**Hand-over after the visit: worn lifting aid for a packing hall**

The buyer is an integrator that equips a customer's packing hall. Packers there lift boxes from pallets all day, and a crane can't follow them into the aisles. They need a powered assist suit that runs on the hall's compressed air, worn on the back, helping shoulders, elbows and hips. The integrator orders ten a year, each for a named wearer who is measured beforehand.

**First wearer:** heights above the soles are 855 mm to the hip joint and 1,330 mm to the shoulder. The upper arm is 305 mm, the thigh 160 mm across.

**What it must do**
- Carry 25 kg an arm with the upper arms hanging and the forearms level; 9 kg an arm stretched out level.
- Give 45 N m at each shoulder, elbow and hip. In a deep stoop the wearer shares the load.
- Move at 45°/s at the shoulder, 60°/s at the elbow and 40°/s at the hip. One pair of joints at a time is enough.
- Let shoulder, elbow and hip bend forward by 100°.
- Leave the wearer free to raise the arm 70° sideways, turn the forearm 30° each way and spread each thigh 25°.

**Limits**
- Mass 12 kg at most.
- Aisles are 900 mm wide, walked with a box held in front.
- No more than 200 mm behind the wearer's back, so that he can turn between racks.

**Site**
- Air at 0.5 MPa on a 6 mm hose, and 24 V at 1 A. Both trail from overhead and get snagged.
- Indoors, dusty, and worn over sweaty clothes.

**Safety**
- The wearer must be able to stop it with both hands on the load, and a colleague must reach the stop too.
- After a stop or a power cut he must be free within 3 s.

Processes and suppliers are open.

# The design

**What the joints must hold**

With the forearm level, I take the load to rest on the cuff, 135 mm ahead of the elbow: 250 N × 0.135 m = 34 N m at elbow and shoulder. Stretched out, it sits 305 + 135 = 440 mm from the shoulder: 88 N × 0.44 m = 39 N m, plus about 3 N m for the arm itself. So 45 N m covers both cases.

At the hip, 45 N m over the 264 mm down to the thigh pad's pivot is 170 N on the thigh.

**Where the force comes from**

A pulley of 30 mm pitch radius turns 45 N m into 1,500 N of rope pull. I put the actuators on the back and run ropes to the joints, so the arms stay light and narrow.

| Choice | Taken | Alternative | Why it loses |
|---|---|---|---|
| Actuator | Braided air muscle, 30 mm at rest, 62 g of hose | Air cylinder | 1,500 N at 0.5 MPa needs a 62 mm bore; the arm muscles stand 65 mm apart |
| Pulley radius | 30 mm | 40 mm | 120° of shoulder takes 84 mm, 27% of the hose; a quarter of the pull is left |
| | | 25 mm | Similar torque, but a fifth more pull in rope and frame |
| Return | Load and wearer | A second muscle | Twelve muscles instead of six |
| Weight path | Harness and the wearer's legs | Struts to the floor | Knee and ankle joints for 50 kg would have to fit in the 2.8 kg left |
| Arm's upright axis | On the frame, 245 mm behind the shoulder | Above the shoulder | Needs an arch beside the wearer's head |

**Muscle pull over the stroke**

At full length a muscle pulls about 4.1 kN (estimate for 0.5 MPa and a 20° braid). Shortened by a fraction e, it keeps (22.6(1 − e)² − 8.5)/14.1 of that. The active length is 313 mm on the arms and 310 mm at the hips.

| Joint | Place | Shortened | Torque after rope friction (estimate) |
|---|---|---|---|
| Shoulder | level / 110° | 17% / 20% | 52 / 43 N m |
| Elbow | 90° / 120° | 15% / 20% | 51 / 39 N m |
| Hip | upright / 15° back | 19% / 21% | 53 / 45 N m |

The shoulder's rear stop stands 10° behind upright, where its muscle has its full length. At 20° another 5 mm of stroke would be spent behind the back, and the 45 N m would end at about 97° instead of 107°.

Where a muscle is long, it could pull far too hard. A load washer under each muscle's nut lets the controller hold the joint at 50 N m; separate comparators vent everything at about 54 N m.

**A frame that four muscles squeeze**

The arm muscles pull two box-tube beams together, with up to 2.0 and 2.2 kN each. Over the full 330 mm between uprights, the base beam would see 353 N m at its stud holes, or 266 MPa, close to the yield of 6061. A tube strut in the middle brings the worst place down to 110 N m and about 67 MPa.

**One joint, six times**

All six driven joints share a pulley, a needle bearing on a 12 mm axle and a 20 mm gap, set by the bearing's inner ring. Link (7.5), pulley (10.2) and two acetal washers (1 each) fill it with 0.3 mm of float. A cheek holds the axle's outer end. The rope is 4 mm stainless, which breaks at 9 kN. Spring pins round the rims keep it in its groove when a vented muscle leaves it slack.

**Letting the wearer move**

The arm swings on an upright post, lifts sideways on a fore-and-aft pin and twists in a housing halfway down the upper arm. With 25 kg, the post carries 250 N × 0.39 m = 98 N m. Its 18 mm journal with a 12.5 mm bore has 225 MPa, so post and pins are tempered 42CrMo4. A bent plate, the shoulder bow, leads from the pin round to the shoulder joint.

The hip joint sits on a pierced bracket of two 3 mm plates. A fork below it lets the thigh spread, and the pad tilts on its own pivot.

**Pieces and processes for ten suits a year**

No tool pays at this number, so shapes come from sheet, tube, bar and powder.

| Family | Material | Process and what it asks |
|---|---|---|
| Beams, uprights, back stays | 6061 box tube | Sawn and drilled; sleeves or plugs stop bolts from crushing them |
| Arm links, hip plates | 7075 | Laser-cut flat outlines; seats reamed |
| Shoulder bow; back bows | 6061; 5052 | Laser-cut and bent; inside radii of 24 and 4 mm |
| Hip and thigh links, swing block | 7075 | Milled |
| Corner block, twist housing | 6061 | Milled |
| Joint pulleys | 7075 | Turned, then milled for rope and screws |
| Post, abduction pin, twist pin | 42CrMo4 | Turned and hollowed |
| Joint axles | Stainless 303 | Turned |
| Cuffs, valve box, stop pod | PA12 | Printed in nylon powder; cuffs and box take threaded inserts |
| Thrust washers | Acetal | Cut from sheet |
| Straps | Webbing | Cut and sewn; ends on the back board are hemmed round aluminium bars |

Muscle hose, ropes, bearings, bushes, valves, sensors and buckles are bought.

**Air, switches and stopping**

Each muscle has a fill valve and a vent valve of 90 l/min. A selector picks shoulders, elbows or hips, so the 180 l/min dump valve feeds two muscles at a time. A sprung rocker lifts or lowers. Without current the dump valve shuts and every vent valve opens.

The stop button sits on the right shoulder strap, where the wearer's jaw strikes it with both hands full. The electronics sit in a box behind the back board, which is closed there against sweat. Two clips on the lower bow take a snag, one on the air hose and one on the 24 V lead, which is 6 mm thick too. The supply plug screws on; without its clip a snag could tear the lead out and vent the muscles under a load.

**Ropes and leads**

The arm ropes run in lined sheaths that loop over the shoulders; the hip ropes run bare round a guide pulley. Keeping fingers out is missed: one fits the 20 mm gap where a rope runs on to its pulley, at the hips right beside the hanging hands, so before release covers have to close it at all six joints and both guide pulleys. Their shape has still to be worked out: the moving links sweep through the same gap, the arm ropes are laid in there sideways, and the outer hip plate's rear window opens on to the guide pulley. The switch lead hangs in a bight behind the upper arm, which pays out as the arm rises.

**Building and servicing it**

The frame goes together round its arm muscles, then the hip muscles are hung. The back board is built up on the bench with valves and straps. Hips are built from the inner plate outward, arms from the post outward. Pulleys, stop blocks and sheath guides are slit, so a finished rope is laid in sideways once the cheek is off. The valve box's lid slides out upward.

**Check against the brief**

| Target | Verdict |
|---|---|
| 25 kg an arm, forearms level | Met with the load on the cuffs: 34 of 45 N m; if its centre is more than 180 mm from the elbow, the wearer's arms share it, which is a miss: the hands lie beyond the cuff's end at 198 mm, so before release the buyer must say whether boxes can rest on the cuffs, or the drives must become stronger; the wearer steadies the free twist against 250 N × sin 11° × 0.135 m = 6 N m |
| 9 kg stretched out level | Met by estimate, again with the load on the cuffs: 42 of the 50 N m that the controller allows; at 110° it is 42 × cos 20° = 39 of 43 N m |
| 45 N m | Hips to be tested: the estimate at 15° back is just 45; the estimated 48 N m at the shoulder and 47 at the elbow, both at 100°, are to be tested too; missed above about 107° at the shoulder and 105° at the elbow: if the buyer needs it there, the arm muscles must be longer |
| Speeds | To be tested |
| 100° forward | Met: 110, 120 and 110° |
| Free movements | Met: 81° sideways, 35° each way, 30° spread |
| 12 kg | Met: 9.2 kg, to be confirmed on the scales |
| 900 mm aisle | Met: about 740 mm over the elbows |
| 200 mm behind the back | Met: about 165 mm |
| Wearer's sizes | Met: hip axis at 855 mm, shoulder at 1,330, upper arm 305; the lined thigh pad's 80 mm radius fits 160 across |
| Air and 24 V, 1 A | Met: 6 mm inlet, 16 W |
| Snags | To be tested: air hose and 24 V lead each have a clip on the lower bow, whose grip has to be tried with a pull |
| Dust and sweat | To be tested: the joints are open, and so are the vents in the valve box's lid |
| Stop with hands full | To be tested: the jaw's reach has to be tried on the wearer |
| Stop by a colleague | Met: the button stands on top of the shoulder strap |
| Free within 3 s | To be tested; estimate 2 s |
| Lifting all day | Not shown: the life of ropes, sheaths and muscle hoses has to be tested against the buyer's number of lifts |

The model doesn't have the covers at the joints and guide pulleys yet. Also open: swung inward or drawn back, a cuff can still touch a hip bracket, close to the hand. A stop or a guard against that has to be designed before release.

Trade-offs I accept:
- The wearer's legs carry suit and load. In a deep stoop 50 kg asks for 500 N × 0.475 m = 238 N m, and the hips give 90.
- With the upright axis so far back, each degree of swing moves the shoulder joint 4.3 mm sideways. The wearer's body ends the inward swing before the stop does.
- The arms rest 11° out so that they hang clear of the hip brackets.
- Nothing adjusts for another wearer's limbs.

design.py (build123d, millimetres) builds the pieces and their assembly, and ends with product, the parts list, where each made piece names the folder of its shop programs. Part 1 of 4:

FILE: design.py
"""A worn lifting aid. Six air muscles on a back frame pull wire ropes that end on pulleys at shoulders, elbows and hips.

The wearer faces -y and his left is +x. Every link is laid out as the left one; the right one is its mirror image.
"""

import math
from collections import namedtuple
from functools import cache

from build123d import *


LEFT, RIGHT = 1, -1
SIDES = {LEFT: "left", RIGHT: "right"}

# Axes, in degrees from standing upright with hanging arms; the arm links rest on their stops, splayed so that a hanging arm clears the hip bracket at every twist
RANGE = dict(swing=(-30, 45), abduction=(11, 81), shoulder=(-10, 110), twist=(-35, 35), elbow=(0, 120), hip=(-15, 110), spread=(0, 30), tilt=(-25, 25))
DRIVEN_POSE = dict(shoulder=3, elbow=91, hip=10)
POSE = {side: dict(DRIVEN_POSE, swing=0, abduction=RANGE["abduction"][0], twist=twist, spread=3, tilt=16) for side, twist in ((LEFT, 6), (RIGHT, 28))}
HIP_Z, SHOULDER_Z = 855, 1330  # heights count from the wearer's soles
UPPER_ARM, HIP_DROP, THIGH = 305, 72, 192

# Fits and fasteners; screws without a lock nut are set with medium threadlocker
RUN, PRESS, FLOAT, LEAD_IN = 0.04, 0.04, 0.1, 0.5  # running clearance, interference, end float a side, chamfer
RING_PRESS = 0.03  # R7, for a needle bearing's cup in aluminium
DOWEL_OVER, DOWEL_UNDER = 0.01, 0.02  # a dowel is m6, and its seat takes the undersize dowel reamer
PITCH = {2: 0.4, 3: 0.5, 4: 0.7, 5: 0.8, 6: 1, 8: 1.25, 12: 1.75}
CLEAR = {3: 3.4, 4: 4.5, 5: 5.5, 6: 6.6, 12: 12.5}
FITTED = 5.1  # hole for an M5 bolt that works in shear
AXLE_THREAD, PIN_THREAD, SHORT_THREAD, VALVE_THREAD, PORT_THREAD = 13, 15, 9, 5, 6  # lengths

# Back frame
FRAME_Y, UPRIGHT_X = 245, 165
TUBE, TUBE_WALL, TUBE_R, BEAM_H, UPRIGHT_L = 25, 1.5, 1, 40, 410
BASE_Z = HIP_Z + BEAM_H / 2
TOP_Z = BASE_Z + UPRIGHT_L
TOP_W, TOP_D, TOP_T, TOP_LOBE, TOP_SCREW_X, TOP_WINDOW, TOP_HOLES = 500, 32, 4, 34, 82, (80, 18), (14, 31)
GUSSET_T, UPRIGHT_BOLTS = 2, (15, 40)  # bolts from each end of an upright
TOP_BEAM_BOLTS, BASE_BEAM_BOLTS = [(-25, -11), (-25, -29)], [(-20, -20), (4, -20)]  # from the upright's end
TOP_GUSSET = [(-35, 0), (-35, -40), (-12, -54), (12, -54), (12, -45), (80, -6), (80, 0)]
BASE_GUSSET = [(-32, -40), (14, -40), (14, 52), (-12, 52), (-32, 0)]
SLEEVE_HOLE, STRUT, STRUT_FOOT = 8.1, (20, 1), (3, 6)  # the hole locates a crush sleeve or a strut's foot; tube and wall; flange and spigot
CORNER_T, TONGUE_L, TONGUE_PLAY = 12, 46, 0.3
CORNER_HEAD, CORNER_AHEAD = (61, 42, 6), 3.5  # its size and corners; its middle lies ahead of the frame's plane
CORNER_POCKET, CORNER_POCKETS = (17, 12, 5.5), [(0, -10), (0, 10)]
BOARD_Y, BOARD_T, BOARD_W, BOARD_Z = 158, 1.5, 180, (915, 1318)  # the back board's rear face, thickness, width, lower and upper edge
BOARD_WINDOW_Z, BOARD_WINDOW = 1215, (130, 134, 8)
BACK_STAY, BACK_STAY_X, BACK_STAY_Z, STRAP_GRIP = (15, 1), 80, (892, 1314), 5.3  # box tube and wall; a hem with its bar is squeezed to this under it
STAY_SLEEVE = 6.5  # keeps the screws from crushing it
BACK_BOW_T, BACK_BOW_H, BACK_BOW_R, BACK_BOW_X, BACK_BOW_WINDOW, BACK_BOW_WINDOW_X = 3, 42, 4, (95, 147, 180), (46, 20), 44
BACK_BOW_Z = (BASE_Z + sum(UPRIGHT_BOLTS) / 2, TOP_Z - sum(UPRIGHT_BOLTS) / 2)
CUSHIONS = dict(back=(1175, 240, 290, 15), lumbar=(962, 230, 110, 20))  # height of the middle, width, height, thickness
CUSHION_R, FACING_T = 35, 1

# Driven joints. Along the axle, z = 0 is the outer face of the fixed link
Drive = namedtuple("Drive", "fixed cap")  # thickness of the fixed link, diameter of the cap
ARM, HIP = Drive(fixed=8, cap=20), Drive(fixed=3, cap=22)
AXLE_D, RACE_D, GAP, CUP_D, CUP_L = 12, 16, 20, 22, 16  # needle bearing HK1616, 14.6 kN static; its inner ring IR 12 x 16 x 20 sets the gap between the cheeks
LINK_T, LINK_STOCK, CHEEK_T, SPIGOT_D, SCREW_R = 7.5, 8, 3, 28, 20  # a moving link is faced to its thickness
WIRE_D, GROOVE_W, GROOVE_FLARE = 4, 4.3, 15  # stainless 7 x 37 rope, which breaks at 9 kN; degrees a flank
PULLEY_R, PULLEY_D, PULLEY_T, GROOVE_Z = 30, 64, 10.2, 5.7  # pitch radius, rim, thickness, groove
NIPPLE_R, NIPPLE_D, NIPPLE_L, NIPPLE_HOLE = 27, 9, 10, 9.1
RAMP_R = 20  # the wire leaves its nipple square to the radius, and bends up to the pitch circle on this
WIRE_SLIT = 5  # a swaged wire is laid in sideways
GUARD_PIN, GUARD_OVER = (2.5, 12), 2  # spring pins stand so far outside each rim, and keep a slack wire in its groove
GUARD_ANGLES = dict(arm=(125, 175, 225, 275), hip=(105, 155, 205, 255), guide=(265, 305, 345))
PULLEY_SINK, PULLEY_DOWEL, JOINT_PIN, DOWEL_L, DOWEL_PLAY = (11, 5), 5, 6, 16, 0.03
PULLEY_DOWEL_SEAT, JOINT_PIN_SEAT = PULLEY_DOWEL - DOWEL_UNDER, JOINT_PIN - DOWEL_UNDER
OVERRUN = 1  # degrees from each end of an arm joint's range to its hard stop
THRUST_D, THRUST_BORE, THRUST_T, CAP_T, AXLE_HEAD, AXLE_HOLLOW, HOLLOW_END = 60, RACE_D + 0.6, 1, 5, (17, 2), 8, AXLE_THREAD + 2
LINK_Z = (GAP - LINK_T - PULLEY_T) / 2  # a thrust washer and 0.15 of float a side
WIRE_Z, OUTER_FACE = LINK_Z + LINK_T + GROOVE_Z, GAP + CHEEK_T
WIRE_PER_DEGREE = math.radians(PULLEY_R)
STOP_X, STOP_L, STOP_FOOT, STOP_REACH, STOP_DOWEL_Y = 45, 14, 28, 37, 8
ADJUSTER, ADJUSTER_HEAD, ADJUSTER_L, ADJUSTER_THREAD, ADJUSTER_BORE, ADJUSTER_OUT = 8, 12, 20, 18, 4.5, 6
SHEATH_D, SHEATH_SOCKET = 7, 8  # lined with PTFE
CHEEK_R, CHEEK_TIP, TAIL_R, TAIL_ANGLE, TAIL_PIN = 37, 13, 56, 222, 8

# Free joints of the arm
JOURNAL, BUSH_D, BUSH_L, BUSH_FLANGE, BUSH_T = 16, 18, 12, 24, 1  # of the twist
TWIST_BORE, TWIST_SOLID, TWIST_TIP, TWIST_SHIM = 13, 10, 2, (22, JOURNAL, 1)  # the pin is solid so far under its head, and runs on past its circlip; DIN 988
CIRCLIP_GROOVE, CIRCLIP_T, CIRCLIP_B, CIRCLIP_LUG, CIRCLIP_GAP, CIRCLIP_HOLE = (15.2, 1.1), 1, 2.2, (3.4, 3.7), 3.3, 1.7  # DIN 471 16 x 1, which holds 3 kN
PIN_D, PIN_BORE, PIN_BUSH, PIN_FILLET = 18, 12.5, (20, 12, 26), 1  # of swing and abduction: tempered steel, 230 MPa under 25 kg a cuff; the bush's outside, length and flange
END_CAP_D, END_CAP_T, SLOT_PLAY = 24, 3, 0.4
STOP_PIN, STOP_PIN_L, STOP_PIN_DEEP = 8, 20, 12
STOP_PIN_SEAT = STOP_PIN - DOWEL_UNDER
POST_D, POST_L, POST_COLLAR, POST_HOLLOW, PIN_END = 21.8, 54, (26, 3), (17, 48), 13  # the end is left full for its thread
BLOCK_W, BLOCK_H, BLOCK_FRONT, BLOCK_WAIST, SWING_STOP_R = 26, 50, 40, (14, 24), 24
BLOCK_Z = TOP_Z + TOP_T + POST_COLLAR[1] + BUSH_T + FLOAT
PIN_SEAT, CROSS_PIN = 28, (4, 24)
HUB_D, HUB_BARREL, HUB_STEPS, HUB_SPIGOT, HUB_SCREW_R, ABDUCTION_STOP_R = 52, 26, (5, 10, 8), (25, 23), 19, 18
HUB_Y = BLOCK_FRONT + BUSH_T + FLOAT
HUB_L = sum(HUB_STEPS) + HUB_SPIGOT[1]
HUB_TURN, HUB_HOLE = 135, 9  # the line between its two slots, as it sits on the bow; lightening holes between the screws
BOW_X, BOW_KNEE, BOW_SLANT, BOW_H, BOW_R, BOW_ENDS = 70, 42, 14, 32, 24, (27, 33)
BOW_TAPER = (24, 70)  # from the knee, which is as wide as the hub to bear the arm's twist
BOW_Y = HUB_Y + sum(HUB_STEPS) + ARM.fixed / 2
BAR_HEAD, BAR_W, BAR_L, CLEVIS_SCREWS = 66, 28, 133, (112, 126)
CLEVIS_D, CLEVIS_T, CLEVIS_Z = 24, 15, (104, 137)
HOUSING_W, HOUSING_R, HOUSING_L, HOUSING_FLANGE, HOUSING_GRID, HOUSING_NOTCH = 44, 12, 90, 6, (33, 36), (24, 6.5)  # the flange is notched between its screws
HOUSING_Z = CLEVIS_Z[1] + BUSH_T + FLOAT + HOUSING_L / 2  # its middle, below the shoulder
HORN_Y, HORN_W, HORN_L = 22, (10, 5), 19  # the twist stops: inner edge, width at root and tip, length
GUIDE_BLOCK, GUIDE_SHOULDER, GUIDE_HOLE = (30, 18, 24), 14.5, (24.5, 8)
GUIDE_NOSE, GUIDE_NECK_R = 11, 6.5  # its width round the eye, and the blend into the flanks
ELBOW_LINK_W, ELBOW_SLOT, BAR_SLOT, OIL_HOLE = 30, (38, 14), (58, 12), (18, 3)  # an oil hole either side of the housing's middle

# Forearm
CUFF_ROWS = [(34, 61), (58, 60), (105, 55), (150, 48), (198, 40)]  # from the elbow, outer radius
CUFF_IN, CUFF_AHEAD, CUFF_RAKE = 54, 38, 26  # its axis inside and ahead of the link; the rake clears the upper arm
CUFF_WALL, CUFF_OFFSET = 3.75, 0.75  # the wall is so much thicker toward the link, and thinner opposite
CUFF_VENT, CUFF_VENT_GRID, CUFF_VENT_AT, CUFF_TOP_VENT, CUFF_RIM = 17, 22, 135, (104, 14), 0.8
CUFF_NOTCH, CUFF_NOTCH_AT = 60, 126  # on the inner side, to let the hand through: the closed ring is 95 across or more
PADDLE_W, PADDLE_AT, PADDLE_L, PADDLE_GRID, PADDLE_BOSS = 34, 88, 44, (18, 26), 11
HEEL_W, NECK_AT, NECK_NOTCH = 12, (11, -10), 15  # at full bend the neck stands back from the stop block, and its notch takes the adjuster's lock nut

# Hip bracket: (y, z) from the hip axis
HIP_X = 197
BRACKET_HEAD, BRACKET_WEB, HEAD_WINDOWS, TAIL_WINDOW = 37, 6, (6, 30), (245, 2, 26, 28)  # how many, and out to this radius; middle and size
BRACKET = [(0, -34), (38, -47), (125, -49), (205, -53), (275, -27), (275, 30), (224, 30), (205, 17), (165, 11), (110, 7), (50, 19), (10, 32)]
STAY_AT, STAY_LEAN, STAY_BOLTS = (65, 6), 14, 40
TRUSS_TOP = [*[(STAY_AT[0] + k * STAY_BOLTS / 2 * math.cos(math.radians(STAY_LEAN)), STAY_AT[1] - k * STAY_BOLTS / 2 * math.sin(math.radians(STAY_LEAN))) for k in (-1, 1)], (124, -1), (166, 3), (204, 7)]
TRUSS_BOTTOM = [(40.5, -39), (82, -40), (124, -41), (163, -43), (200, -45)]  # the first spacer is the stop against overextension
STAY_SPACERS, PLAIN_SPACERS, SPACER_D, TAIL_SPACER_D = TRUSS_TOP[:2], [TRUSS_TOP[3], *TRUSS_BOTTOM[::2]], 8, 11
GUIDE_R, GUIDE_D, GUIDE_Z, GUIDE_HUB, GUIDE_T, GUIDE_HOLES = 25, 54, -12, 28, 8.5, (10, 18, 6.5)  # holes: how many, on which radius, how wide
KEEPER, KEEPER_Z, KEEPER_SCREWS, KEEPER_HOLE = (36, 10), 25, 26, 9
KEEPER_PLATE, KEEPER_PLATE_SCREWS = (44, 28, 1.5), [(-7.5, 5), (7.5, 5)]
CORNER_SCREWS = [(-GUIDE_R, GUIDE_Z), (20, -14), (20, 14)]  # from the frame's plane
CORNER_DOWELS, CORNER_DOWEL_DEEP = (10, 8, 8), 4  # round each screw, a spigot of its spacer goes through both plates and so far into the block
STAY_W, STAY_L, STAY_T, STAY_SLOT, STAY_SLOT_AT, STAY_HOLES = 54, 90, 3, (5, 29), (12, 68), (4, 20)  # holes: how wide, how far apart

# Leg
FORK_W, FORK_T, FORK_TOP, SPREAD_PIN = 48, 20, 56, 10
SPREAD_BUSH, SPREAD_HEAD, CLIP = (12, 10, 18), (14, 2), (8, 16, 1)  # outside, length, flange; the pin's head; DIN 6799 groove, outside, thickness
DISC_SPRING, SPRING_FREE, SPRING_GAP = (20, 10.2, 0.5), 1.15, 0.7  # DIN 2093 C, 245 N as fitted; its friction keeps thigh link and pad where the wearer leaves them
THIGH_W, THIGH_T, KNUCKLE_L = 30, 12, 24
THIGH_WINDOW, THIGH_WINDOWS = (42, 18, 5.5), (52, 100, 148)
PAD_R, PAD_T, PAD_H, PAD_ARC, PAD_TAB, PAD_TIP, PAD_EAR = 85, 2.5, 144, 115, 44, 62, 18  # the ear is what the tab runs on past the pivot
PAD_INNER_TAB = 34
PAD_SLOT_H, PAD_SLOT_R, PAD_FRONT, PAD_SLOTS = 17, 3, 66, [(-41, 62), (0, 90), (41, 62)]  # degrees to the slots' middle; height from the middle, degrees of arc
LINING_T, LINING_MARGIN = 5, 1
PIVOT_D, PIVOT_HEAD, PIVOT_DEEP, PAD_STOP_R, PAD_PIN = 10, (36, 4), 8, 11, 4
PAD_PIN_SEAT = PAD_PIN - DOWEL_UNDER

# Muscles
MUSCLE_X = dict(shoulder=115, elbow=50, hip=HIP_X + WIRE_Z)
MUSCLE_FULL = dict(shoulder=353, elbow=353, hip=350)  # hose, at its longest
MUSCLE_BELLY = dict(shoulder=36, elbow=54, hip=32)
MUSCLE_L = {m: MUSCLE_FULL[m] - WIRE_PER_DEGREE * abs(DRIVEN_POSE[m] - RANGE[m][m == "hip"]) for m in MUSCLE_X}
HOSE_D, BRAID_ANGLE, BRAID_T, BLADDER_T, HOSE_FLARE = 30, 20, 1, 1.5, 40  # at rest, for all six
FERRULE_D, FERRULE_BORE, FERRULE_L, FERRULE_BEAD, SWAGE = 32, 29, 20, 0.3, 1.2  # as swaged; the length is what grips the hose; so much wider before
BARB_OVER, BARB_L, BARB_GROOVE = 0.5, 4, 3  # over the bladder's bore: with the ferrule it squeezes the hose's wall by 30%
PLUG_FLANGE, PLUG_LOCK, PLUG_COLLAR, PLUG_HOLLOW = 1.5, (26, 1.5), (27.8, 2), (20, 20, 6)  # the ferrule's lip lies in the lock groove; the hollow, and its depth in each plug
HOSE_AT = PLUG_FLANGE + PLUG_LOCK[1] + PLUG_COLLAR[1]
PLUG_MOAT = 4.3  # the end plug's hollow runs on as a ring round its thread
STUD_L, STUD_THREAD, AIR_BORE, NECK = 56, 18, 5, (16, 32)
STUD_HOLLOW = (8, 58)  # from the barbs to just short of the thread; 4.5 kN is 70 MPa in the shank
MUSCLE_RING, MUSCLE_GAP = (12, 2), 1.8  # an O-ring under each port plug; the nut is run up to this gap by feeler and locked with threadlocker, so that it clamps nothing
TERMINAL, TERMINAL_SHANK = (10, 3.5), (6.4, 24)  # thread in the plug and under the lock nut
LOAD_WASHER, LOAD_LEAD_D = (24, 12.5, 6), 1.6

# Valve box behind the back board: x to the wearer's right, y up, z to the rear
BOX_Z, BOX, BOX_WALL, BOSS, LID_T = 1012, (112, 136, 48), 1.6, (9, 10), 1.5
BOX_FEET, LID_LUGS = [(x, y) for x in (-50.5, 50.5) for y in (66, 128.5)], [(x, y) for x in (-19, 19) for y in (-5, 128.5)]  # a key passes between the strut and the muscles
MANIFOLD, CHANNEL_Z, GALLERY_Z, INLET_Z, MANIFOLD_SCREW_X = (100, 46, 18), 6, 12.5, 9, 22
MANIFOLD_SLOT, MANIFOLD_SLOT_X, MANIFOLD_POCKET, MANIFOLD_POCKET_Y, MANIFOLD_HOLLOW = (30, 5), 36, (20, 24, 6.5), 30, 8  # they lighten its back, so deep
CHANNEL_X = dict(elbow=15, shoulder=29, hip=43)  # each side of the dump valve
VALVE, VALVE_FOOT, VALVE_COIL, VALVE_ROWS, VALVE_PORTS, VALVE_SCREWS, PORT_D = (10, 22, 28), 8, 11, (11.5, 34.5), 6, 17, 3  # rows: fill, vent
DUMP_W, DUMP_SCREW_X = 15, 5
PCB, PCB_Y, PCB_HOLES, PCB_LIFT = (90, 60, 1.6), 100, (82, 52), 10
CHANNELS = [(side, m) for side in SIDES for m in list(CHANNEL_X)[::-side]]  # from left to right
VALVE_SOCKETS, SENSOR_SOCKETS, LOAD_SOCKETS = ({(side, m): (-side * (first + pitch * list(CHANNEL_X).index(m)), y) for side, m in CHANNELS} for first, pitch, y in ((10, 12, -19), (8, 12, -26), (5, 9.5, 26)))
DUMP_SOCKET, SUPPLY_SOCKET, SWITCH_SOCKET, STOP_SOCKET, SOCKET_H, LAMP_AT = (0, -19), (41, 15), (41, 1), (33, 12), 6, (-24, -2)
PANEL_Y, PANEL_Z, GLAND_Y, LOAD_GLAND_Y, STOP_GLAND_X = 104, 36, 78, 54, 36
PENDANT, PENDANT_PITCH, PENDANT_DROP, PENDANT_WAIST = (12, 12, 28), 14, 393, (10, 3)
ROCKER, SLIDER, SLIDER_STEP = (6, 22, 3), (6, 5, 3), 6  # across, long, proud; from detent to detent
STOP_POD, STOP_POD_FLANGE, STOP_POD_STITCHES = (29, 22, 2), (38, 30, 1.5), (31, 23)  # across, high, wall
STOP_BODY, STOP_BEZEL, STOP_STEM, STOP_HEAD, STOP_NUT, STOP_LEAD_Z = (16, 19), (20, 4), (10, 4), (30, 11), (19, 3), 6
LEAD_D, SPLICE = 3.5, (5, 175, 205)  # the sleeve over the switch lead's splice, and its ends
LEAD_CLIP, LEAD_LIFT, STOP_CLIP_AT = (10, 10, 6), 3.2, (20, 1300)
AIR_TUBE, CORE_D, CORE_PITCH, GLAND, GLAND_L, SENSOR_L, OUTLET_L = 6, 1.1, 2, 12, 22, 14, 17
ELBOW_FITTING = (13, 21)  # height and reach of the tube's axis
HOSE_CLIP, HOSE_CLIP_LINER, HOSE_CLIP_REACH, HOSE_CLIP_LEG = (12, 0.8), (14.4, 1.5), 11.5, 17.5  # band and rubber, wide and thick; from the hose to the screw and to the legs' end
HOSE_CLIP_BEND, HOSE_CLIP_RUBBER = 1.5, (4, 275)  # the rubber runs so far along the lower leg, and so many degrees round the loop
HOSE_CLIP_X = (0, -24)  # one for the air hose, one for the 24 V lead

# Harness
WEB_T, WIDE, NARROW, BAR_D = 1.5, 50, 25, 3
LOOP_R = (BAR_D + WEB_T) / 2
BUCKLE_BARS = dict(wide=34, narrow=24, ladder=11, slide=19)  # from a buckle's middle to each bar
CHEST_Z, CHEST_X, CHEST_Y, CHEST_R, CHEST_BUCKLE_X = 1172, 145, -85, (25, 75), 10
HEM_BAR, HEM_SCREWS, HEM_SEWN, HEM_SLOPE, PACKER_T = 12, 36, 25, (20, 5), 4  # the bar's width and outer holes; the tail is box-stitched so far; it comes down at this angle and radius
WAIST_Z, WAIST_X, WAIST_Y, WAIST_R, WAIST_CORNER, WAIST_BUCKLE_X = 968, 165, -100, 45, 70, 48
STRAP_AT, STRAP_SPLAY, STRAP_W, STRAP_PAD = (58, 1288), 16, 50, (64, 8)
BINDING_T, BINDING_EDGES, BINDING_END = 0.8, (6, 12), 8  # on a shoulder strap: its outer and inner edge, and across its root
STERNUM_Z, STERNUM_Y, STERNUM_BUCKLE_X, STERNUM_SLIDER_X, WAIST_LOOP_Y = 1326, -60, 62, 107, 0


# ---- Features that many pieces share

def polar(radius, degrees):
    return radius * math.cos(math.radians(degrees)), radius * math.sin(math.radians(degrees))


def square(radius, turn=0):
    """Four screws on a pitch circle."""
    return [polar(radius, turn + 45 + 90 * k) for k in range(4)]


def grid(across, along, columns=2, rows=2, at=(0, 0)):
    return [(at[0] + across * (i - (columns - 1) / 2), at[1] + along * (j - (rows - 1) / 2)) for j in range(rows) for i in range(columns)]


def cut_holes(d, *spots):
    with Locations(*spots):
        Circle(d / 2, mode=Mode.SUBTRACT)


def stop_slot(radius, start, end, pin):
    """The arc slot in which a stop pin runs from one angle to the other."""
    slack = math.degrees(SLOT_PLAY / 2 / radius)
    with BuildSketch() as slot:
        SlotArc(Edge.make_circle(radius, start_angle=start + slack, end_angle=end - slack), pin + SLOT_PLAY)
    return slot.sketch


def steps(start, *lengths, bore=0, lead=LEAD_IN, mouth=0):
    """Half section of a turned piece from (diameter, length) steps along z, with both ends chamfered, and the bore's mouths if asked."""
    rim, z = [], start
    for d, length in lengths:
        rim += [(d / 2, z), (d / 2, z + length)]
        z += length
    (first, _), (last, _) = rim[0], rim[-1]
    rim = [(first - lead, start), (first, start + lead), *rim[1:-1], (last, z - lead), (last - lead, z)]
    inside = [(bore / 2 + mouth, z), (bore / 2, z - mouth), (bore / 2, start + mouth), (bore / 2 + mouth, start)]
    with BuildSketch(Plane.XZ) as half:
        Polygon(*dict.fromkeys(rim + inside), align=None)
    return half.sketch


def facing(at, out):
    """A place on a face: z points out of the metal."""
    return Plane(at, z_dir=out).location


def drilled(d, depth, *places, mouth=0):
    """Holes with the drill's point, down from each place."""
    with BuildSketch(Plane.XZ) as half:
        Polygon(*dict.fromkeys([(0, 0), (0, -depth - 0.3 * d), (d / 2, -depth), (d / 2, -mouth), (d / 2 + mouth, 0)]), align=None)
    with Locations(*places):
        add(Solid.revolve(half.sketch.face(), 360, Axis.Z), mode=Mode.SUBTRACT)


def tapped(d, depth, *places):
    """Blind threads, drilled three pitches deeper."""
    drilled(d - PITCH[d], depth + 3 * PITCH[d], *places)
    with Locations(*places):
        Cylinder(d / 2, depth, align=UNDER, mode=Mode.SUBTRACT)


def bored(d, length, place):
    """A through seat about the place, with a lead-in at both ends."""
    with BuildSketch(Plane.XZ) as half:
        Polygon((0, -length / 2), (d / 2 + LEAD_IN, -length / 2), (d / 2, LEAD_IN - length / 2), (d / 2, length / 2 - LEAD_IN), (d / 2 + LEAD_IN, length / 2), (0, length / 2), align=None)
    with Locations(place):
        add(Solid.revolve(half.sketch.face(), 360, Axis.Z), mode=Mode.SUBTRACT)


def round_corners(sketch, radius):
    """Rounds every true corner of the sketch's outline."""
    edges = sketch.face().outer_wire().order_edges()
    sharp = [b @ 0 for a, b in zip(edges, edges[1:] + edges[:1]) if (a % 1).get_angle(b % 0) > 3]
    fillet([v for v in sketch.vertices() if any((Vector(v) - p).length < 1e-4 for p in sharp)], radius)


OVER, UNDER = (Align.CENTER, Align.CENTER, Align.MIN), (Align.CENTER, Align.CENTER, Align.MAX)
ALONG_X, ALONG_Y = Rot(0, 90, 0), Rot(-90, 0, 0)
FLIP = Rot(180, 0, 0)


# ---- Back frame

def box_tube(length, height, width=TUBE, wall=TUBE_WALL):
    """Along x, about its middle."""
    with BuildPart() as tube:
        with BuildSketch(Plane.YZ):
            RectangleRounded(width, height, TUBE_R)
            Rectangle(width - 2 * wall, height - 2 * wall, mode=Mode.SUBTRACT)
        extrude(amount=length / 2, both=True)
    return tube.part


@cache
def make_upright():
    with BuildPart() as upright:
        add(box_tube(UPRIGHT_L, TUBE))
        with Locations(*[Pos(s * (UPRIGHT_L / 2 - z), 0, 0) * ALONG_Y for s in SIDES for z in UPRIGHT_BOLTS]):
            Hole(FITTED / 2)
        with Locations(*[Pos(UPRIGHT_L / 2 - z, 0, 0) * ALONG_Y for z in UPRIGHT_BOLTS]):  # the crush sleeves go in from behind
            Cylinder(SLEEVE_HOLE / 2, TUBE, align=OVER, mode=Mode.SUBTRACT)
    return upright.part


TOP_BEAM_L, BASE_BEAM_L = 2 * UPRIGHT_X - TUBE, 2 * (HIP_X - HIP.fixed - CORNER_T)
ARM_MUSCLES = [(s * MUSCLE_X[m], 0) for s in SIDES for m in ("shoulder", "elbow")]
WIRE_HOLE, ACCESS_HOLE = 9, 11


@cache
def make_top_beam():
    with BuildPart() as beam:
        add(box_tube(TOP_BEAM_L, BEAM_H))
        with Locations(*[Pos(s * (UPRIGHT_X + x), 0, BEAM_H / 2 + z) * ALONG_Y for s in SIDES for x, z in TOP_BEAM_BOLTS]):
            Hole(FITTED / 2)
            Cylinder(SLEEVE_HOLE / 2, TUBE, align=OVER, mode=Mode.SUBTRACT)
        Cylinder(SLEEVE_HOLE / 2, BEAM_H, align=UNDER, mode=Mode.SUBTRACT)
        with Locations(*ARM_MUSCLES):
            Hole(WIRE_HOLE / 2)
        with Locations(*[(s * TOP_SCREW_X, 0) for s in SIDES]):
            Hole(CLEAR[5] / 2)
            Cylinder(ACCESS_HOLE / 2, BEAM_H, align=UNDER, mode=Mode.SUBTRACT)
    return beam.part


@cache
def make_base_beam():
    with BuildPart() as beam:
        add(box_tube(BASE_BEAM_L, BEAM_H))
        with Locations(*[Pos(s * (UPRIGHT_X + x), 0, BEAM_H / 2 + z) * ALONG_Y for s in SIDES for x, z in BASE_BEAM_BOLTS]):
            Hole(FITTED / 2)
        with Locations(*ARM_MUSCLES):
            Hole(CLEAR[12] / 2)
        Cylinder(SLEEVE_HOLE / 2, BEAM_H, align=OVER, mode=Mode.SUBTRACT)
    return beam.part


STRUT_L = UPRIGHT_L - BEAM_H - 2 * STRUT_FOOT[0]


@cache
def make_strut():
    """Props the beams apart between the arm muscles, which halves their span; they have 60 MPa under the peak pull."""
    with BuildPart() as strut:
        with BuildSketch(Plane.YZ):
            Circle(STRUT[0] / 2)
            Circle(STRUT[0] / 2 - STRUT[1], mode=Mode.SUBTRACT)
        extrude(amount=STRUT_L / 2, both=True)
    return strut.part


@cache
def make_strut_foot():
    """Its peg stands in the beam, and its flange reaches to the beam's side walls."""
    return sleeve((SPACER_D, TUBE_WALL), (TUBE, STRUT_FOOT[0]), (STRUT[0] - 2 * STRUT[1] - 0.3, STRUT_FOOT[1]), bore=CLEAR[5])


@cache
def make_top_plate():
    out, inward = RANGE["swing"]
    with BuildPart() as plate:
        with BuildSketch() as outline:
            Rectangle(TOP_W, TOP_D)
            with Locations(*[(s * UPRIGHT_X, 0) for s in SIDES]):
                Circle(TOP_LOBE)
            with Locations((0, TOP_D / 2)):
                Rectangle(TOP_W, TOP_D, align=(Align.CENTER, Align.MIN), mode=Mode.SUBTRACT)
            round_corners(outline, 6)
            for s in SIDES:
                with Locations((s * UPRIGHT_X, 0)):
                    add(stop_slot(SWING_STOP_R, *sorted((270 - s * out, 270 - s * inward)), STOP_PIN), mode=Mode.SUBTRACT)
                cut_holes(TUBE - 2 * TUBE_WALL, (s * UPRIGHT_X, 0))
                cut_holes(CLEAR[12], (s * MUSCLE_X["hip"], 0))
                cut_holes(5, (s * TOP_SCREW_X, 0))  # M5
                cut_holes(TOP_HOLES[0], *grid(TOP_HOLES[1], 0, rows=1, at=(s * TOP_SCREW_X, 0)))
            cut_holes(ADJUSTER, *ARM_MUSCLES)  # M8
            SlotOverall(*TOP_WINDOW, mode=Mode.SUBTRACT)
        extrude(amount=TOP_T / 2, both=True)
    return plate.part


def gusset(corners, bolts):
    with BuildPart() as plate:
        with BuildSketch() as outline:
            Polygon(*corners, align=None)
            round_corners(outline, 2)
            cut_holes(FITTED, *bolts)
        extrude(amount=GUSSET_T / 2, both=True)
    return plate.part


TOP_POST_BOLTS, BASE_POST_BOLTS = [(0, -z) for z in UPRIGHT_BOLTS], [(0, z) for z in UPRIGHT_BOLTS]


@cache
def make_top_gusset():
    return gusset(TOP_GUSSET, TOP_POST_BOLTS + TOP_BEAM_BOLTS)


@cache
def make_base_gusset():
    return gusset(BASE_GUSSET, BASE_POST_BOLTS + BASE_BEAM_BOLTS)


@cache
def make_crush_sleeve():
    """Goes in through a tube's rear wall, which locates it, and stands on the front one where a bolt clamps them."""
    return sleeve((SPACER_D, TUBE - TUBE_WALL), bore=CLEAR[5])


TONGUE = (TUBE - 2 * TUBE_WALL - TONGUE_PLAY, BEAM_H - 2 * TUBE_WALL - TONGUE_PLAY)
CORNER_SEATS = [*zip(CORNER_SCREWS, CORNER_DOWELS), ((-GUIDE_R, -GUIDE_Z), CORNER_DOWELS[0])]  # one more, so that it serves left and right
CORNER_SEAT_DEEP = CORNER_DOWEL_DEEP + 0.5
TONGUE_BOLTS = [UPRIGHT_X + x - BASE_BEAM_L / 2 for x, _ in BASE_BEAM_BOLTS]


def corner_pockets():
    with BuildSketch() as pockets:
        with Locations(*CORNER_POCKETS):
            RectangleRounded(*CORNER_POCKET)
    return pockets.sketch


@cache
def make_corner_block():
    """Its tongue is bolted in the base beam, and its head carries the hip bracket on three bored seats."""
    with BuildPart() as block:
        with BuildSketch():
            with Locations((-CORNER_AHEAD, 0)):
                RectangleRounded(*CORNER_HEAD)
        extrude(amount=CORNER_T)
        for spot, d in CORNER_SEATS:
            with Locations((*spot, CORNER_T)):
                CounterBoreHole(5 / 2, d / 2, CORNER_SEAT_DEEP, CORNER_T)  # M5
        with BuildSketch():
            RectangleRounded(*TONGUE, 2)
        extrude(amount=-TONGUE_L)
        extrude(corner_pockets(), amount=TONGUE_L, both=True, mode=Mode.SUBTRACT)
        with Locations(*[Pos(0, 0, z) * ALONG_X for z in TONGUE_BOLTS]):
            Hole(FITTED / 2)
    return block.part


BACK_STAY_Y = BOARD_Y + STRAP_GRIP  # its front face
BACK_BOW_Y = BACK_STAY_Y + BACK_STAY[0] + BACK_BOW_T / 2
BACK_BOW_DEPTH = FRAME_Y - TUBE / 2 - GUSSET_T - BACK_BOW_T / 2 - BACK_BOW_Y
BACK_BOW_LINE = [(s * x, y) for s in (-1, 1) for x, y in list(zip(BACK_BOW_X, (0, BACK_BOW_DEPTH, BACK_BOW_DEPTH)))[::s]]


def bent_strip(line, radius, thickness):
    """The section of a strip on this middle line, with bends of this inside radius."""
    with BuildSketch() as section:
        with BuildLine():
            FilletPolyline(*line, radius=radius + thickness / 2)
        trace(line_width=thickness)
    return section.sketch


@cache
def make_back_bow():
    """Holds the back stays ahead of the frame, clear of the swelling muscles."""
    with BuildPart() as bow:
        extrude(bent_strip(BACK_BOW_LINE, BACK_BOW_R, BACK_BOW_T), amount=BACK_BOW_H / 2, both=True)
        with Locations(*[Pos(x, 0, z) * ALONG_Y for x, z in grid(2 * UPRIGHT_X, UPRIGHT_BOLTS[1] - UPRIGHT_BOLTS[0])]):
            Hole(CLEAR[5] / 2)
        with BuildSketch(Plane.XZ):
            with Locations(*[(s * BACK_STAY_X, 0) for s in SIDES]):
                Circle(CLEAR[4] / 2)
            with Locations(*[(x + HOSE_CLIP_REACH, 0) for x in HOSE_CLIP_X]):
                Circle(CLEAR[5] / 2)
            with Locations(*[(s * BACK_BOW_WINDOW_X, 0) for s in SIDES]):
                SlotOverall(*BACK_BOW_WINDOW)
        extrude(amount=BACK_BOW_T, both=True, mode=Mode.SUBTRACT)
    return bow.part


def cushion(name, thickness):
    _, width, height, _ = CUSHIONS[name]
    with BuildPart() as pad:
        with BuildSketch():
            RectangleRounded(width, height, CUSHION_R)
            SlotOverall(height - 2 * CUSHION_R, 20, rotation=90, mode=Mode.SUBTRACT)  # keeps the spine free
        extrude(amount=thickness)
    return pad.part


@cache
def make_back_pad():
    return cushion("back", CUSHIONS["back"][3])


@cache
def make_back_facing():
    return cushion("back", FACING_T)


@cache
def make_lumbar_pad():
    return cushion("lumbar", CUSHIONS["lumbar"][3])


@cache
def make_lumbar_facing():
    return cushion("lumbar", FACING_T)


# ---- Driven joints

def rope_groove(pitch_r, z):
    """The section of a groove with a round root and opened flanks."""
    root, reach = pitch_r + (GROOVE_W - WIRE_D) / 2, 10
    with BuildSketch(Plane.XZ) as groove:
        add(teardrop(GROOVE_W / 2 + reach * math.sin(math.radians(GROOVE_FLARE)), (root, z), GROOVE_W / 2, (root + reach, z)))
    return groove.sketch


WHEEL_L, WHEEL_BORE, CUP_SEAT = LINK_T + PULLEY_T, RACE_D + 2, CUP_L + 0.3


def cup_seat():
    """The section of a wheel's bore for its needle bearing, which is pressed down on a shoulder."""
    r = (CUP_D - RING_PRESS) / 2
    with BuildSketch(Plane.XZ) as seat:
        Polygon((0, WHEEL_L - CUP_SEAT), (r, WHEEL_L - CUP_SEAT), (r, WHEEL_L - LEAD_IN), (r + LEAD_IN, WHEEL_L), (0, WHEEL_L), align=None)
    return seat.sketch


def pulley_sink():
    with BuildSketch() as sink:
        SlotArc(Edge.make_circle(SCREW_R, start_angle=45, end_angle=315), PULLEY_SINK[0])
    return sink.sketch


RAMP_ANGLE = math.degrees(math.acos((NIPPLE_R - RAMP_R) / (PULLEY_R - RAMP_R)))  # from the nipple to where the wire is on its pitch circle
RAMP_RUN_OUT = 24


def ramp(out, side):
    """So far outside the wire's middle: the end of its straight run from the nipple, the end of its bend, and a point on the tangent beyond."""
    x, y = polar(PULLEY_R - RAMP_R, side * RAMP_ANGLE)
    joint = Vector(polar(PULLEY_R + out, side * RAMP_ANGLE))
    return Vector(x + RAMP_R + out, y), joint, joint + Vector(polar(RAMP_RUN_OUT, side * (RAMP_ANGLE + 90)))


def ramp_slot():
    """Deepens the groove to the nipple's middle, on both sides, for left and right."""
    (a, b, c), (d, e, f) = (ramp(-WIRE_D / 2, s) for s in SIDES)
    with BuildSketch() as slot:
        with BuildLine():
            RadiusArc(b, a, RAMP_R - WIRE_D / 2)
            Line(a, d)
            RadiusArc(d, e, RAMP_R - WIRE_D / 2)
            Polyline(e, f, (PULLEY_D, f.Y), (PULLEY_D, c.Y), c, b)
        make_face()
    return slot.sketch


@cache
def make_pulley():
    """For all six joints. Its spigot centres the link, a dowel clocks it, and its screws lie in the sink. The wire's nipple lies on +x."""
    with BuildPart() as wheel:
        revolve(steps(0, (SPIGOT_D - RUN, LINK_T), (PULLEY_D, PULLEY_T), bore=WHEEL_BORE), Axis.Z)
        revolve(rope_groove(PULLEY_R, LINK_T + GROOVE_Z), Axis.Z, mode=Mode.SUBTRACT)
        extrude(Pos(0, 0, LINK_T + GROOVE_Z) * ramp_slot(), amount=GROOVE_W / 2, both=True, mode=Mode.SUBTRACT)
        revolve(cup_seat(), Axis.Z, mode=Mode.SUBTRACT)
        extrude(Pos(0, 0, WHEEL_L) * pulley_sink(), amount=-PULLEY_SINK[1], mode=Mode.SUBTRACT)
        with Locations(*square(SCREW_R)):
            Hole(CLEAR[4] / 2)
        with Locations((-SCREW_R, 0)):
            Hole((PULLEY_DOWEL + DOWEL_PLAY) / 2)
        with Locations((NIPPLE_R, 0)):
            Hole(NIPPLE_HOLE / 2)
            Box(PULLEY_R, WIRE_SLIT, GAP, align=(Align.MIN, Align.CENTER, Align.MIN), mode=Mode.SUBTRACT)
    return wheel.part


AXLE_END = OUTER_FACE - 0.3


def axle(drive):
    """Pressed into the fixed link up to its head; its screw clamps link, inner ring and cheek together."""
    start = -drive.fixed - AXLE_HEAD[1]
    with BuildPart() as pin:
        revolve(steps(start, AXLE_HEAD, (AXLE_D + PRESS, drive.fixed), (AXLE_D - RUN / 2, AXLE_END)), Axis.Z)
        tapped(6, AXLE_THREAD, Pos(0, 0, AXLE_END))
        drilled(AXLE_HOLLOW, AXLE_END - HOLLOW_END - start, Pos(0, 0, start) * FLIP)
    return pin.part


def axle_cap(drive):
    with BuildPart() as cap:
        revolve(steps(0, (drive.cap, CAP_T), bore=CLEAR[6]), Axis.Z)
    return cap.part


def flat_ring(outside, inside, thickness):
    with BuildPart() as ring:
        with BuildSketch():
            Circle(outside / 2)
            Circle(inside / 2, mode=Mode.SUBTRACT)
        extrude(amount=thickness)
    return ring.part


@cache
def make_arm_axle():
    return axle(ARM)


@cache
def make_hip_axle():
    return axle(HIP)


@cache
def make_arm_cap():
    return axle_cap(ARM)


@cache
def make_hip_cap():
    return axle_cap(HIP)


@cache
def make_arm_thrust_washer():
    """The stop pin passes through the inner one, and turns it with the link."""
    with BuildPart() as washer:
        with BuildSketch():
            Circle(THRUST_D / 2)
            cut_holes(THRUST_BORE, (0, 0))
            cut_holes(JOINT_PIN + SLOT_PLAY, (SCREW_R, 0))
        extrude(amount=THRUST_T)
    return washer.part


@cache
def make_hip_thrust_washer():
    return flat_ring(THRUST_D, THRUST_BORE, THRUST_T)


STOP_SCREW, STOP_DOWELS = (STOP_X, 0), [(STOP_X, s * STOP_DOWEL_Y) for s in SIDES]
STOP_DOWEL_DEEP = DOWEL_L - ARM.fixed + 1


def stop_outline():
    high, under = GAP, LINK_Z + LINK_T + 0.45
    with BuildSketch() as outline:
        Polygon((-STOP_FOOT / 2, 0), (STOP_FOOT / 2, 0), (STOP_FOOT / 2, under), (STOP_REACH, under), (STOP_REACH, high), (-STOP_FOOT / 2, high), align=None)
        fillet(outline.vertices().filter_by(lambda v: abs(v.Y - under) < 0.01 and v.X < STOP_REACH), 3.5)
        fillet(outline.vertices().group_by(Axis.X)[-1], 1.5)
    return outline.sketch


@cache
def make_stop_block():
    """Stands between the cheeks on two dowels, which bear the joint's torque; its arm reaches over the moving link and holds the sheath's adjuster."""
    with BuildPart() as block:
        with BuildSketch():
            add(stop_outline())
            cut_holes(ADJUSTER, (PULLEY_R, WIRE_Z))  # M8
            with Locations((STOP_REACH, WIRE_Z)):
                Rectangle(2 * (STOP_REACH - PULLEY_R), WIRE_SLIT, mode=Mode.SUBTRACT)
        extrude(amount=STOP_L / 2, both=True)
        with Locations(ALONG_Y):
            Hole(CLEAR[5] / 2)
        drilled(JOINT_PIN + DOWEL_PLAY, STOP_DOWEL_DEEP, *[facing((y, 0, 0), (0, -1, 0)) for _, y in STOP_DOWELS])
    return block.part


@cache
def make_adjuster():
    """For both ends of a sheath, with a socket for it; z = 0 is under its head."""
    with BuildPart() as barrel:
        revolve(steps(-ADJUSTER_L, (ADJUSTER, ADJUSTER_L), (ADJUSTER + 2, ADJUSTER_HEAD), bore=ADJUSTER_BORE), Axis.Z)
        drilled(SHEATH_D + 0.2, SHEATH_SOCKET, Pos(0, 0, ADJUSTER_HEAD))
    return barrel.part


def guards(wheel, rim=PULLEY_D, at=(0, 0)):
    return [tuple(Vector(at) + Vector(polar(rim / 2 + GUARD_OVER, a)))[:2] for a in GUARD_ANGLES[wheel]]


def cheek(tail):
    with BuildPart() as plate:
        with BuildSketch():
            with BuildLine():
                CenterArc((0, 0), CHEEK_R, 0, 360)
            make_face()
            add(teardrop(CHEEK_R, (STOP_X - 5, 0), CHEEK_TIP))
            if tail:
                add(teardrop(CHEEK_R, polar(TAIL_R, TAIL_ANGLE), 5))
                cut_holes(CLEAR[4], polar(TAIL_R, TAIL_ANGLE))
            cut_holes(AXLE_D, (0, 0))
            cut_holes(CLEAR[5], STOP_SCREW)
            cut_holes(GUARD_PIN[0], *guards("arm"))
        extrude(amount=CHEEK_T / 2, both=True)
    return plate.part


def teardrop(radius, tip, tip_radius, at=(0, 0)):
    """Two circles and their tangents."""
    way = Vector(tip) - Vector(at)
    heading, spread = math.degrees(math.atan2(way.Y, way.X)), math.degrees(math.acos((radius - tip_radius) / way.length))
    touch = lambda centre, r, k: Vector(centre) + Vector(polar(r, heading + k * spread))
    with BuildSketch() as drop:
        with BuildLine():
            Line(touch(at, radius, -1), touch(tip, tip_radius, -1))
            ThreePointArc(touch(tip, tip_radius, -1), touch(tip, tip_radius, 0), touch(tip, tip_radius, 1))
            Line(touch(tip, tip_radius, 1), touch(at, radius, 1))
            ThreePointArc(touch(at, radius, 1), touch(at, -radius, 0), touch(at, radius, -1))
        make_face()
    return drop.sketch


@cache
def make_shoulder_cheek():
    return cheek(tail=False)


@cache
def make_elbow_cheek():
    return cheek(tail=True)


TAIL_PIN_L = GAP - 2


@cache
def make_elbow_stop():
    """Hangs in the cheek's tail, just behind the forearm's heel: a second guard against overextension."""
    with BuildPart() as pin:
        revolve(steps(-TAIL_PIN_L, (TAIL_PIN, TAIL_PIN_L)), Axis.Z)
        tapped(4, SHORT_THREAD, Pos(0, 0, 0))
    return pin.part


def pulley_seat(joint):
    """In a moving link's sketch: the bore, four M4 and the dowel for its pulley, and an arm joint's stop pin."""
    nipple = NIPPLE_ANGLE[joint]
    cut_holes(SPIGOT_D, (0, 0))
    cut_holes(4, *square(SCREW_R, nipple))
    cut_holes(PULLEY_DOWEL_SEAT, polar(SCREW_R, nipple + 180))
    if joint != "hip":
        cut_holes(JOINT_PIN_SEAT, polar(SCREW_R, nipple + PIN_ANGLE))


NIPPLE_ANGLE = dict(shoulder=320, elbow=0, hip=90)  # in the moving link, which hangs toward 270; the shoulder's is 270 and the middle of its range, so that the stop slot lies evenly in the bow, which is turned over for the right arm
PIN_ANGLE = -90  # from the nipple to the stop pin


def joint_slot(joint, turn=0):
    """The hard stops of an arm joint, in a fixed link that is turned so far from the hanging one."""
    pin, (low, high) = NIPPLE_ANGLE[joint] + PIN_ANGLE - turn, RANGE[joint]
    return stop_slot(SCREW_R, pin - high - OVERRUN, pin - low + OVERRUN, JOINT_PIN)


# ---- Arm

def journal(length, d=JOURNAL):
    """The step of a pin that carries a bushed bore of this length."""
    return d - RUN, length + 2 * (BUSH_T + FLOAT)


POST_TOP, PIN_TOP = POST_COLLAR[1] + journal(BLOCK_H)[1], journal(HUB_L)[1]


@cache
def make_swing_post():
    with BuildPart() as post:
        revolve(steps(-POST_L, (POST_D, POST_L), POST_COLLAR, journal(BLOCK_H, PIN_D)), Axis.Z)
        fillet(post.edges().filter_by(GeomType.CIRCLE).filter_by_position(Axis.Z, POST_COLLAR[1] - 0.1, POST_COLLAR[1] + 0.1).sort_by(SortBy.RADIUS)[0], PIN_FILLET)
        tapped(6, PIN_THREAD, Pos(0, 0, POST_TOP))
        drilled(*POST_HOLLOW, Pos(0, 0, -POST_L) * FLIP)
        drilled(PIN_BORE, POST_L + POST_TOP - PIN_END, Pos(0, 0, -POST_L) * FLIP)
        with Locations(*[Pos(0, 0, -TOP_T - z) * ALONG_Y for z in UPRIGHT_BOLTS]):
            Hole(FITTED / 2)
    return post.part


BLOCK_AXIS, CROSS_PIN_Y = SHOULDER_Z - BLOCK_Z, PIN_SEAT / 2 - BLOCK_FRONT


def block_plan(width):
    with BuildSketch() as plan:
        Circle(BLOCK_W / 2)
        Rectangle(width, BLOCK_FRONT, align=(Align.CENTER, Align.MAX))
        fillet(plan.vertices().group_by(Axis.Y)[0], 2)
        if width < BLOCK_W:
            round_corners(plan, 7)
    return plan.sketch


@cache
def make_swing_block():
    with BuildPart() as block:
        extrude(block_plan(BLOCK_WAIST[0]), amount=BLOCK_WAIST[1])
        extrude(Pos(0, 0, BLOCK_H) * block_plan(BLOCK_W), amount=BLOCK_WAIST[1] - BLOCK_H)
        bored(PIN_BUSH[0], BLOCK_H, Pos(0, 0, BLOCK_H / 2))
        with Locations(facing((0, -BLOCK_FRONT, BLOCK_AXIS), (0, -1, 0))):
            Cylinder(PIN_D / 2, PIN_SEAT, align=UNDER, mode=Mode.SUBTRACT)
        with Locations(Pos(0, CROSS_PIN_Y, BLOCK_AXIS) * ALONG_X):
            Hole(CROSS_PIN[0] / 2)
        drilled(STOP_PIN_SEAT, STOP_PIN_DEEP, facing((0, -SWING_STOP_R, 0), (0, 0, -1)), facing((0, -BLOCK_FRONT, BLOCK_AXIS - ABDUCTION_STOP_R), (0, -1, 0)))
    return block.part


@cache
def make_abduction_pin():
    """Without a shoulder that could notch it: pressed to the floor of its seat, and pinned across."""
    with BuildPart() as pin:
        revolve(steps(-PIN_SEAT, (PIN_D + PRESS, PIN_SEAT), journal(HUB_L, PIN_D)), Axis.Z)
        tapped(6, PIN_THREAD, Pos(0, 0, PIN_TOP))
        drilled(PIN_BORE, PIN_SEAT + PIN_TOP - PIN_END, Pos(0, 0, -PIN_SEAT) * FLIP)
        with Locations(Pos(0, 0, -PIN_SEAT / 2) * ALONG_X):
            Hole(CROSS_PIN[0] / 2)
    return pin.part


def hub_slots():
    with BuildSketch() as slots:
        for s in SIDES:
            add(stop_slot(ABDUCTION_STOP_R, *sorted(s * (270 - HUB_TURN - a) for a in RANGE["abduction"]), STOP_PIN))
    return slots.sketch

@cache
def make_abduction_hub():
    """A spool: stop slots for the left and the right arm in its rear flange, the bow on its spigot, which runs on to set the bushes wide apart."""
    rear, barrel, front = HUB_STEPS
    with BuildPart() as hub:
        revolve(steps(0, (HUB_D, rear), (HUB_BARREL, barrel), (HUB_D, front), (HUB_SPIGOT[0] - RUN, HUB_SPIGOT[1]), bore=PIN_BUSH[0], mouth=LEAD_IN), Axis.Z)
        extrude(hub_slots(), amount=rear, mode=Mode.SUBTRACT)
        with Locations(*[(*spot, rear + barrel) for spot in square(HUB_SCREW_R, -HUB_TURN)]):
            Cylinder(5 / 2, front, align=OVER, mode=Mode.SUBTRACT)  # M5
        with Locations(*[(*spot, rear + barrel) for spot in square(HUB_SCREW_R, 45 - HUB_TURN)]):
            Cylinder(HUB_HOLE / 2, front, align=OVER, mode=Mode.SUBTRACT)
    return hub.part


@cache
def make_end_cap():
    with BuildPart() as cap:
        revolve(steps(0, (END_CAP_D, END_CAP_T), bore=CLEAR[6]), Axis.Z)
    return cap.part


BOW_LINE = [(0, -BOW_Y), (BOW_KNEE, -BOW_Y), (BOW_X, -BOW_Y - (BOW_X - BOW_KNEE) / math.tan(math.radians(BOW_SLANT))), (BOW_X, -FRAME_Y)]


@cache
def make_shoulder_bow():
    """From the hub behind the shoulder round to the joint beside it; its origin is on the swing axis."""
    rear, side = Plane.XZ.offset(BOW_Y), Plane((BOW_X, -FRAME_Y, 0), x_dir=(0, 1, 0), z_dir=(1, 0, 0))
    slant = Plane(BOW_LINE[1], x_dir=polar(1, BOW_SLANT - 90), z_dir=polar(1, BOW_SLANT))
    with BuildPart() as bow:
        extrude(bent_strip(BOW_LINE, BOW_R, ARM.fixed), amount=BOW_ENDS[0], both=True)
        with BuildSketch(slant):
            for s in SIDES:
                Polygon(*[(x, s * y) for x, y in [(BOW_TAPER[0], BOW_ENDS[0]), (BOW_TAPER[1], BOW_H / 2), (FRAME_Y, BOW_H / 2), (FRAME_Y, BOW_ENDS[0])][::s]], align=None)
        extrude(amount=BOW_X, both=True, mode=Mode.SUBTRACT)
        with BuildSketch(rear):
            Circle(BOW_ENDS[0])
            split(bisect_by=Plane.YZ, keep=Keep.BOTTOM)
        with BuildSketch(side):
            Circle(BOW_ENDS[1])
        extrude(amount=ARM.fixed / 2, both=True)
        bored(HUB_SPIGOT[0], ARM.fixed, rear.location)
        bored(AXLE_D, ARM.fixed, side.location)
        with BuildSketch(rear):
            with Locations(*square(HUB_SCREW_R)):
                Circle(CLEAR[5] / 2)
        with BuildSketch(side):
            with Locations(STOP_SCREW):
                Circle(5 / 2)  # M5
            with Locations(*STOP_DOWELS):
                Circle(JOINT_PIN_SEAT / 2)
            add(joint_slot("shoulder"))
        extrude(amount=ARM.fixed / 2, both=True, mode=Mode.SUBTRACT)
    return bow.part


@cache
def make_upper_arm():
    with BuildPart() as bar:
        with BuildSketch() as outline:
            Circle(BAR_HEAD / 2)
            Rectangle(BAR_W, BAR_L, align=(Align.CENTER, Align.MAX))
            fillet(outline.vertices().filter_by(lambda v: -BAR_HEAD < v.Y < -BAR_W), 30)
            fillet(outline.vertices().group_by(Axis.Y)[0], 2)
            pulley_seat("shoulder")
            cut_holes(FITTED, *[(0, -z) for z in CLEVIS_SCREWS])
            with Locations((0, -(BAR_HEAD / 2 + CLEVIS_Z[0]) / 2)):
                SlotOverall(*BAR_SLOT, rotation=90, mode=Mode.SUBTRACT)
        extrude(amount=LINK_T / 2, both=True)
    return bar.part


TWIST_END = -CLEVIS_Z[1] - journal(HOUSING_L)[1]  # the shim's upper face
CIRCLIP_Z = TWIST_END - TWIST_SHIM[2] - CIRCLIP_T
TWIST_HOLLOW = -CLEVIS_Z[1] - TWIST_SOLID - (CIRCLIP_Z - TWIST_TIP)


def twist_pin_blank():
    d, length = JOURNAL - RUN, -CLEVIS_Z[1] - CIRCLIP_Z - CIRCLIP_GROOVE[1]
    with BuildSketch() as half:
        add(steps(CIRCLIP_Z - TWIST_TIP, (d, TWIST_TIP), CIRCLIP_GROOVE, (d, length), (CLEVIS_D, CLEVIS_Z[1] - CLEVIS_Z[0])).rotate(Axis.X, -90))
        fillet(half.vertices().sort_by_distance((d / 2, -CLEVIS_Z[1]))[0], PIN_FILLET)
    return half.sketch


@cache
def make_twist_pin():
    """Its clevis straddles the upper arm; z = 0 is the shoulder axis. Tempered steel: 45 N m gives 230 MPa in the fillet, and 200 where it is hollow."""
    top = CLEVIS_Z[0]
    with BuildPart() as pin:
        revolve(Plane.XZ * twist_pin_blank(), Axis.Z)
        with Locations(*[(s * (CLEVIS_T + CLEVIS_D) / 2, 0, -top) for s in SIDES]):
            Box(CLEVIS_D, CLEVIS_D, BAR_L - top, align=UNDER, mode=Mode.SUBTRACT)
        with Locations((0, 0, -top)):
            Box(LINK_T + FLOAT, CLEVIS_D, BAR_L - top, align=UNDER, mode=Mode.SUBTRACT)
        with Locations(*[Pos(0, 0, -z) * ALONG_X for z in CLEVIS_SCREWS]):
            Hole(FITTED / 2)
        drilled(TWIST_BORE, TWIST_HOLLOW, Pos(0, 0, CIRCLIP_Z - TWIST_TIP) * FLIP)
    return pin.part


def guide_outline():
    """Its flanks lie flat on the elbow link's horns at both ends of the twist; its nose holds the sheath clear of the link and the screw heads there."""
    cos, sin = polar(1, RANGE["twist"][1])
    shoulder = (HORN_Y - (CLEVIS_T / 2 + GUIDE_SHOULDER) * sin) / cos
    neck = (HORN_Y - GUIDE_NOSE / 2 * cos) / sin - CLEVIS_T / 2
    half = [(0, GUIDE_BLOCK[1] / 2), (GUIDE_SHOULDER, shoulder), (neck, GUIDE_NOSE / 2), (GUIDE_BLOCK[0], GUIDE_NOSE / 2)]
    with BuildSketch() as plan:
        Polygon(*[(x, -y) for x, y in half], *half[::-1], align=None)
        fillet(plan.vertices().sort_by_distance((neck, 0))[:2], GUIDE_NECK_R)
    return plan.sketch


@cache
def make_sheath_guide():
    """The nut of both clevis screws and the twist's stop, with a slit eye for the elbow's sheath."""
    with BuildPart() as guide:
        extrude(guide_outline(), amount=GUIDE_BLOCK[2] / 2, both=True)
        bored(GUIDE_HOLE[1], GUIDE_BLOCK[2], Pos(GUIDE_HOLE[0], 0, 0))
        with Locations((GUIDE_BLOCK[0], 0)):
            Box(2 * (GUIDE_BLOCK[0] - GUIDE_HOLE[0]), WIRE_SLIT, GUIDE_BLOCK[2], mode=Mode.SUBTRACT)
        tapped(5, SHORT_THREAD, *[facing((0, 0, s * (CLEVIS_SCREWS[1] - CLEVIS_SCREWS[0]) / 2), (-1, 0, 0)) for s in SIDES])
    return guide.part


HOUSING_SCREWS, OIL_HOLES = grid(*HOUSING_GRID, rows=3), [(0, s * OIL_HOLE[0]) for s in SIDES]


@cache
def make_twist_housing():
    """Its bore runs along y, and the elbow link lies on +z."""
    with BuildPart() as housing:
        with BuildSketch():
            RectangleRounded(HOUSING_W, HOUSING_L, 4)
            with Locations(*grid(2 * HOUSING_R + HOUSING_W, HOUSING_GRID[1])):
                RectangleRounded(HOUSING_W, *HOUSING_NOTCH, mode=Mode.SUBTRACT)
        extrude(amount=HOUSING_R)
        with Locations(*[(s * HOUSING_W / 2, 0, 0) for s in SIDES]):
            Box(HOUSING_W - 2 * HOUSING_R, HOUSING_L, 2 * (HOUSING_R - HOUSING_FLANGE), mode=Mode.SUBTRACT)
        with BuildSketch(Plane.XZ):
            Polygon((-HOUSING_R, 0), (-HOUSING_R, -HOUSING_R / 2), (-HOUSING_R / 2, -HOUSING_R), (HOUSING_R / 2, -HOUSING_R), (HOUSING_R, -HOUSING_R / 2), (HOUSING_R, 0), align=None)
        extrude(amount=HOUSING_L / 2, both=True)
        bored(BUSH_D, HOUSING_L, ALONG_Y)
        with Locations(*HOUSING_SCREWS):
            Hole(4 / 2)  # M4
        with Locations(*OIL_HOLES):
            Cylinder(OIL_HOLE[1] / 2, HOUSING_R, align=OVER, mode=Mode.SUBTRACT)
    return housing.part


HOUSING_UP = UPPER_ARM - HOUSING_Z


@cache
def make_elbow_link():
    """From the elbow up along +x to the twist housing; its two horns stand either side of the sheath guide."""
    low, high = HOUSING_UP - HOUSING_L / 2, HOUSING_UP + HOUSING_L / 2
    with BuildPart() as link:
        with BuildSketch() as outline:
            Circle(THRUST_D / 2)
            half = [(0, ELBOW_LINK_W / 2), (STOP_X + STOP_L / 2, ELBOW_LINK_W / 2), (low, HOUSING_W / 2), (high - HORN_L, HOUSING_W / 2)]
            half += [(high, HORN_Y + HORN_W[0]), (high + HORN_L, HORN_Y + HORN_W[1]), (high + HORN_L, HORN_Y), (high, HORN_Y)]
            Polygon(*[(x, -y) for x, y in half], *half[::-1], align=None)
            round_corners(outline, 2)
            cut_holes(AXLE_D, (0, 0))
            cut_holes(5, STOP_SCREW)  # M5
            cut_holes(JOINT_PIN_SEAT, *STOP_DOWELS)
            add(joint_slot("elbow", 90), mode=Mode.SUBTRACT)
            with Locations(((STOP_X + STOP_L / 2 + HOUSING_UP - HOUSING_GRID[1] / 2) / 2, 0)):
                SlotOverall(*ELBOW_SLOT, mode=Mode.SUBTRACT)
            cut_holes(CLEAR[4], *[(HOUSING_UP + y, x) for x, y in HOUSING_SCREWS])
            cut_holes(6, *[(HOUSING_UP + y, x) for x, y in OIL_HOLES])  # M6
        extrude(amount=ARM.fixed / 2, both=True)
    return link.part


PADDLE_SCREWS = grid(*PADDLE_GRID, at=(-CUFF_AHEAD, -PADDLE_AT))
HEEL_ANGLE = TAIL_ANGLE + 90 - 2 * OVERRUN - math.degrees(math.acos((THRUST_D - HEEL_W) / 2 / TAIL_R) - math.acos((THRUST_D + TAIL_PIN) / 2 / TAIL_R))
NUT_AT = Vector(STOP_X + STOP_L / 2 + 2, PULLEY_R).rotate(Axis.Z, 90 + RANGE["elbow"][1] + OVERRUN)


@cache
def make_forearm_link():
    with BuildPart() as link:
        with BuildSketch():
            add(teardrop(THRUST_D / 2, polar(TAIL_R, HEEL_ANGLE), HEEL_W / 2))
            add(teardrop(PADDLE_W / 2, (-CUFF_AHEAD, -PADDLE_AT), PADDLE_W / 2, NECK_AT))
            with Locations((-CUFF_AHEAD, -PADDLE_AT)):
                RectangleRounded(PADDLE_W, PADDLE_L, 8)
            Circle(PULLEY_D / 2)
            pulley_seat("elbow")
            cut_holes(CLEAR[5], *PADDLE_SCREWS)
            add(teardrop(NECK_NOTCH / 2, NUT_AT.rotate(Axis.Z, -25), NECK_NOTCH, NUT_AT), mode=Mode.SUBTRACT)
        extrude(amount=LINK_T / 2, both=True)
    return link.part
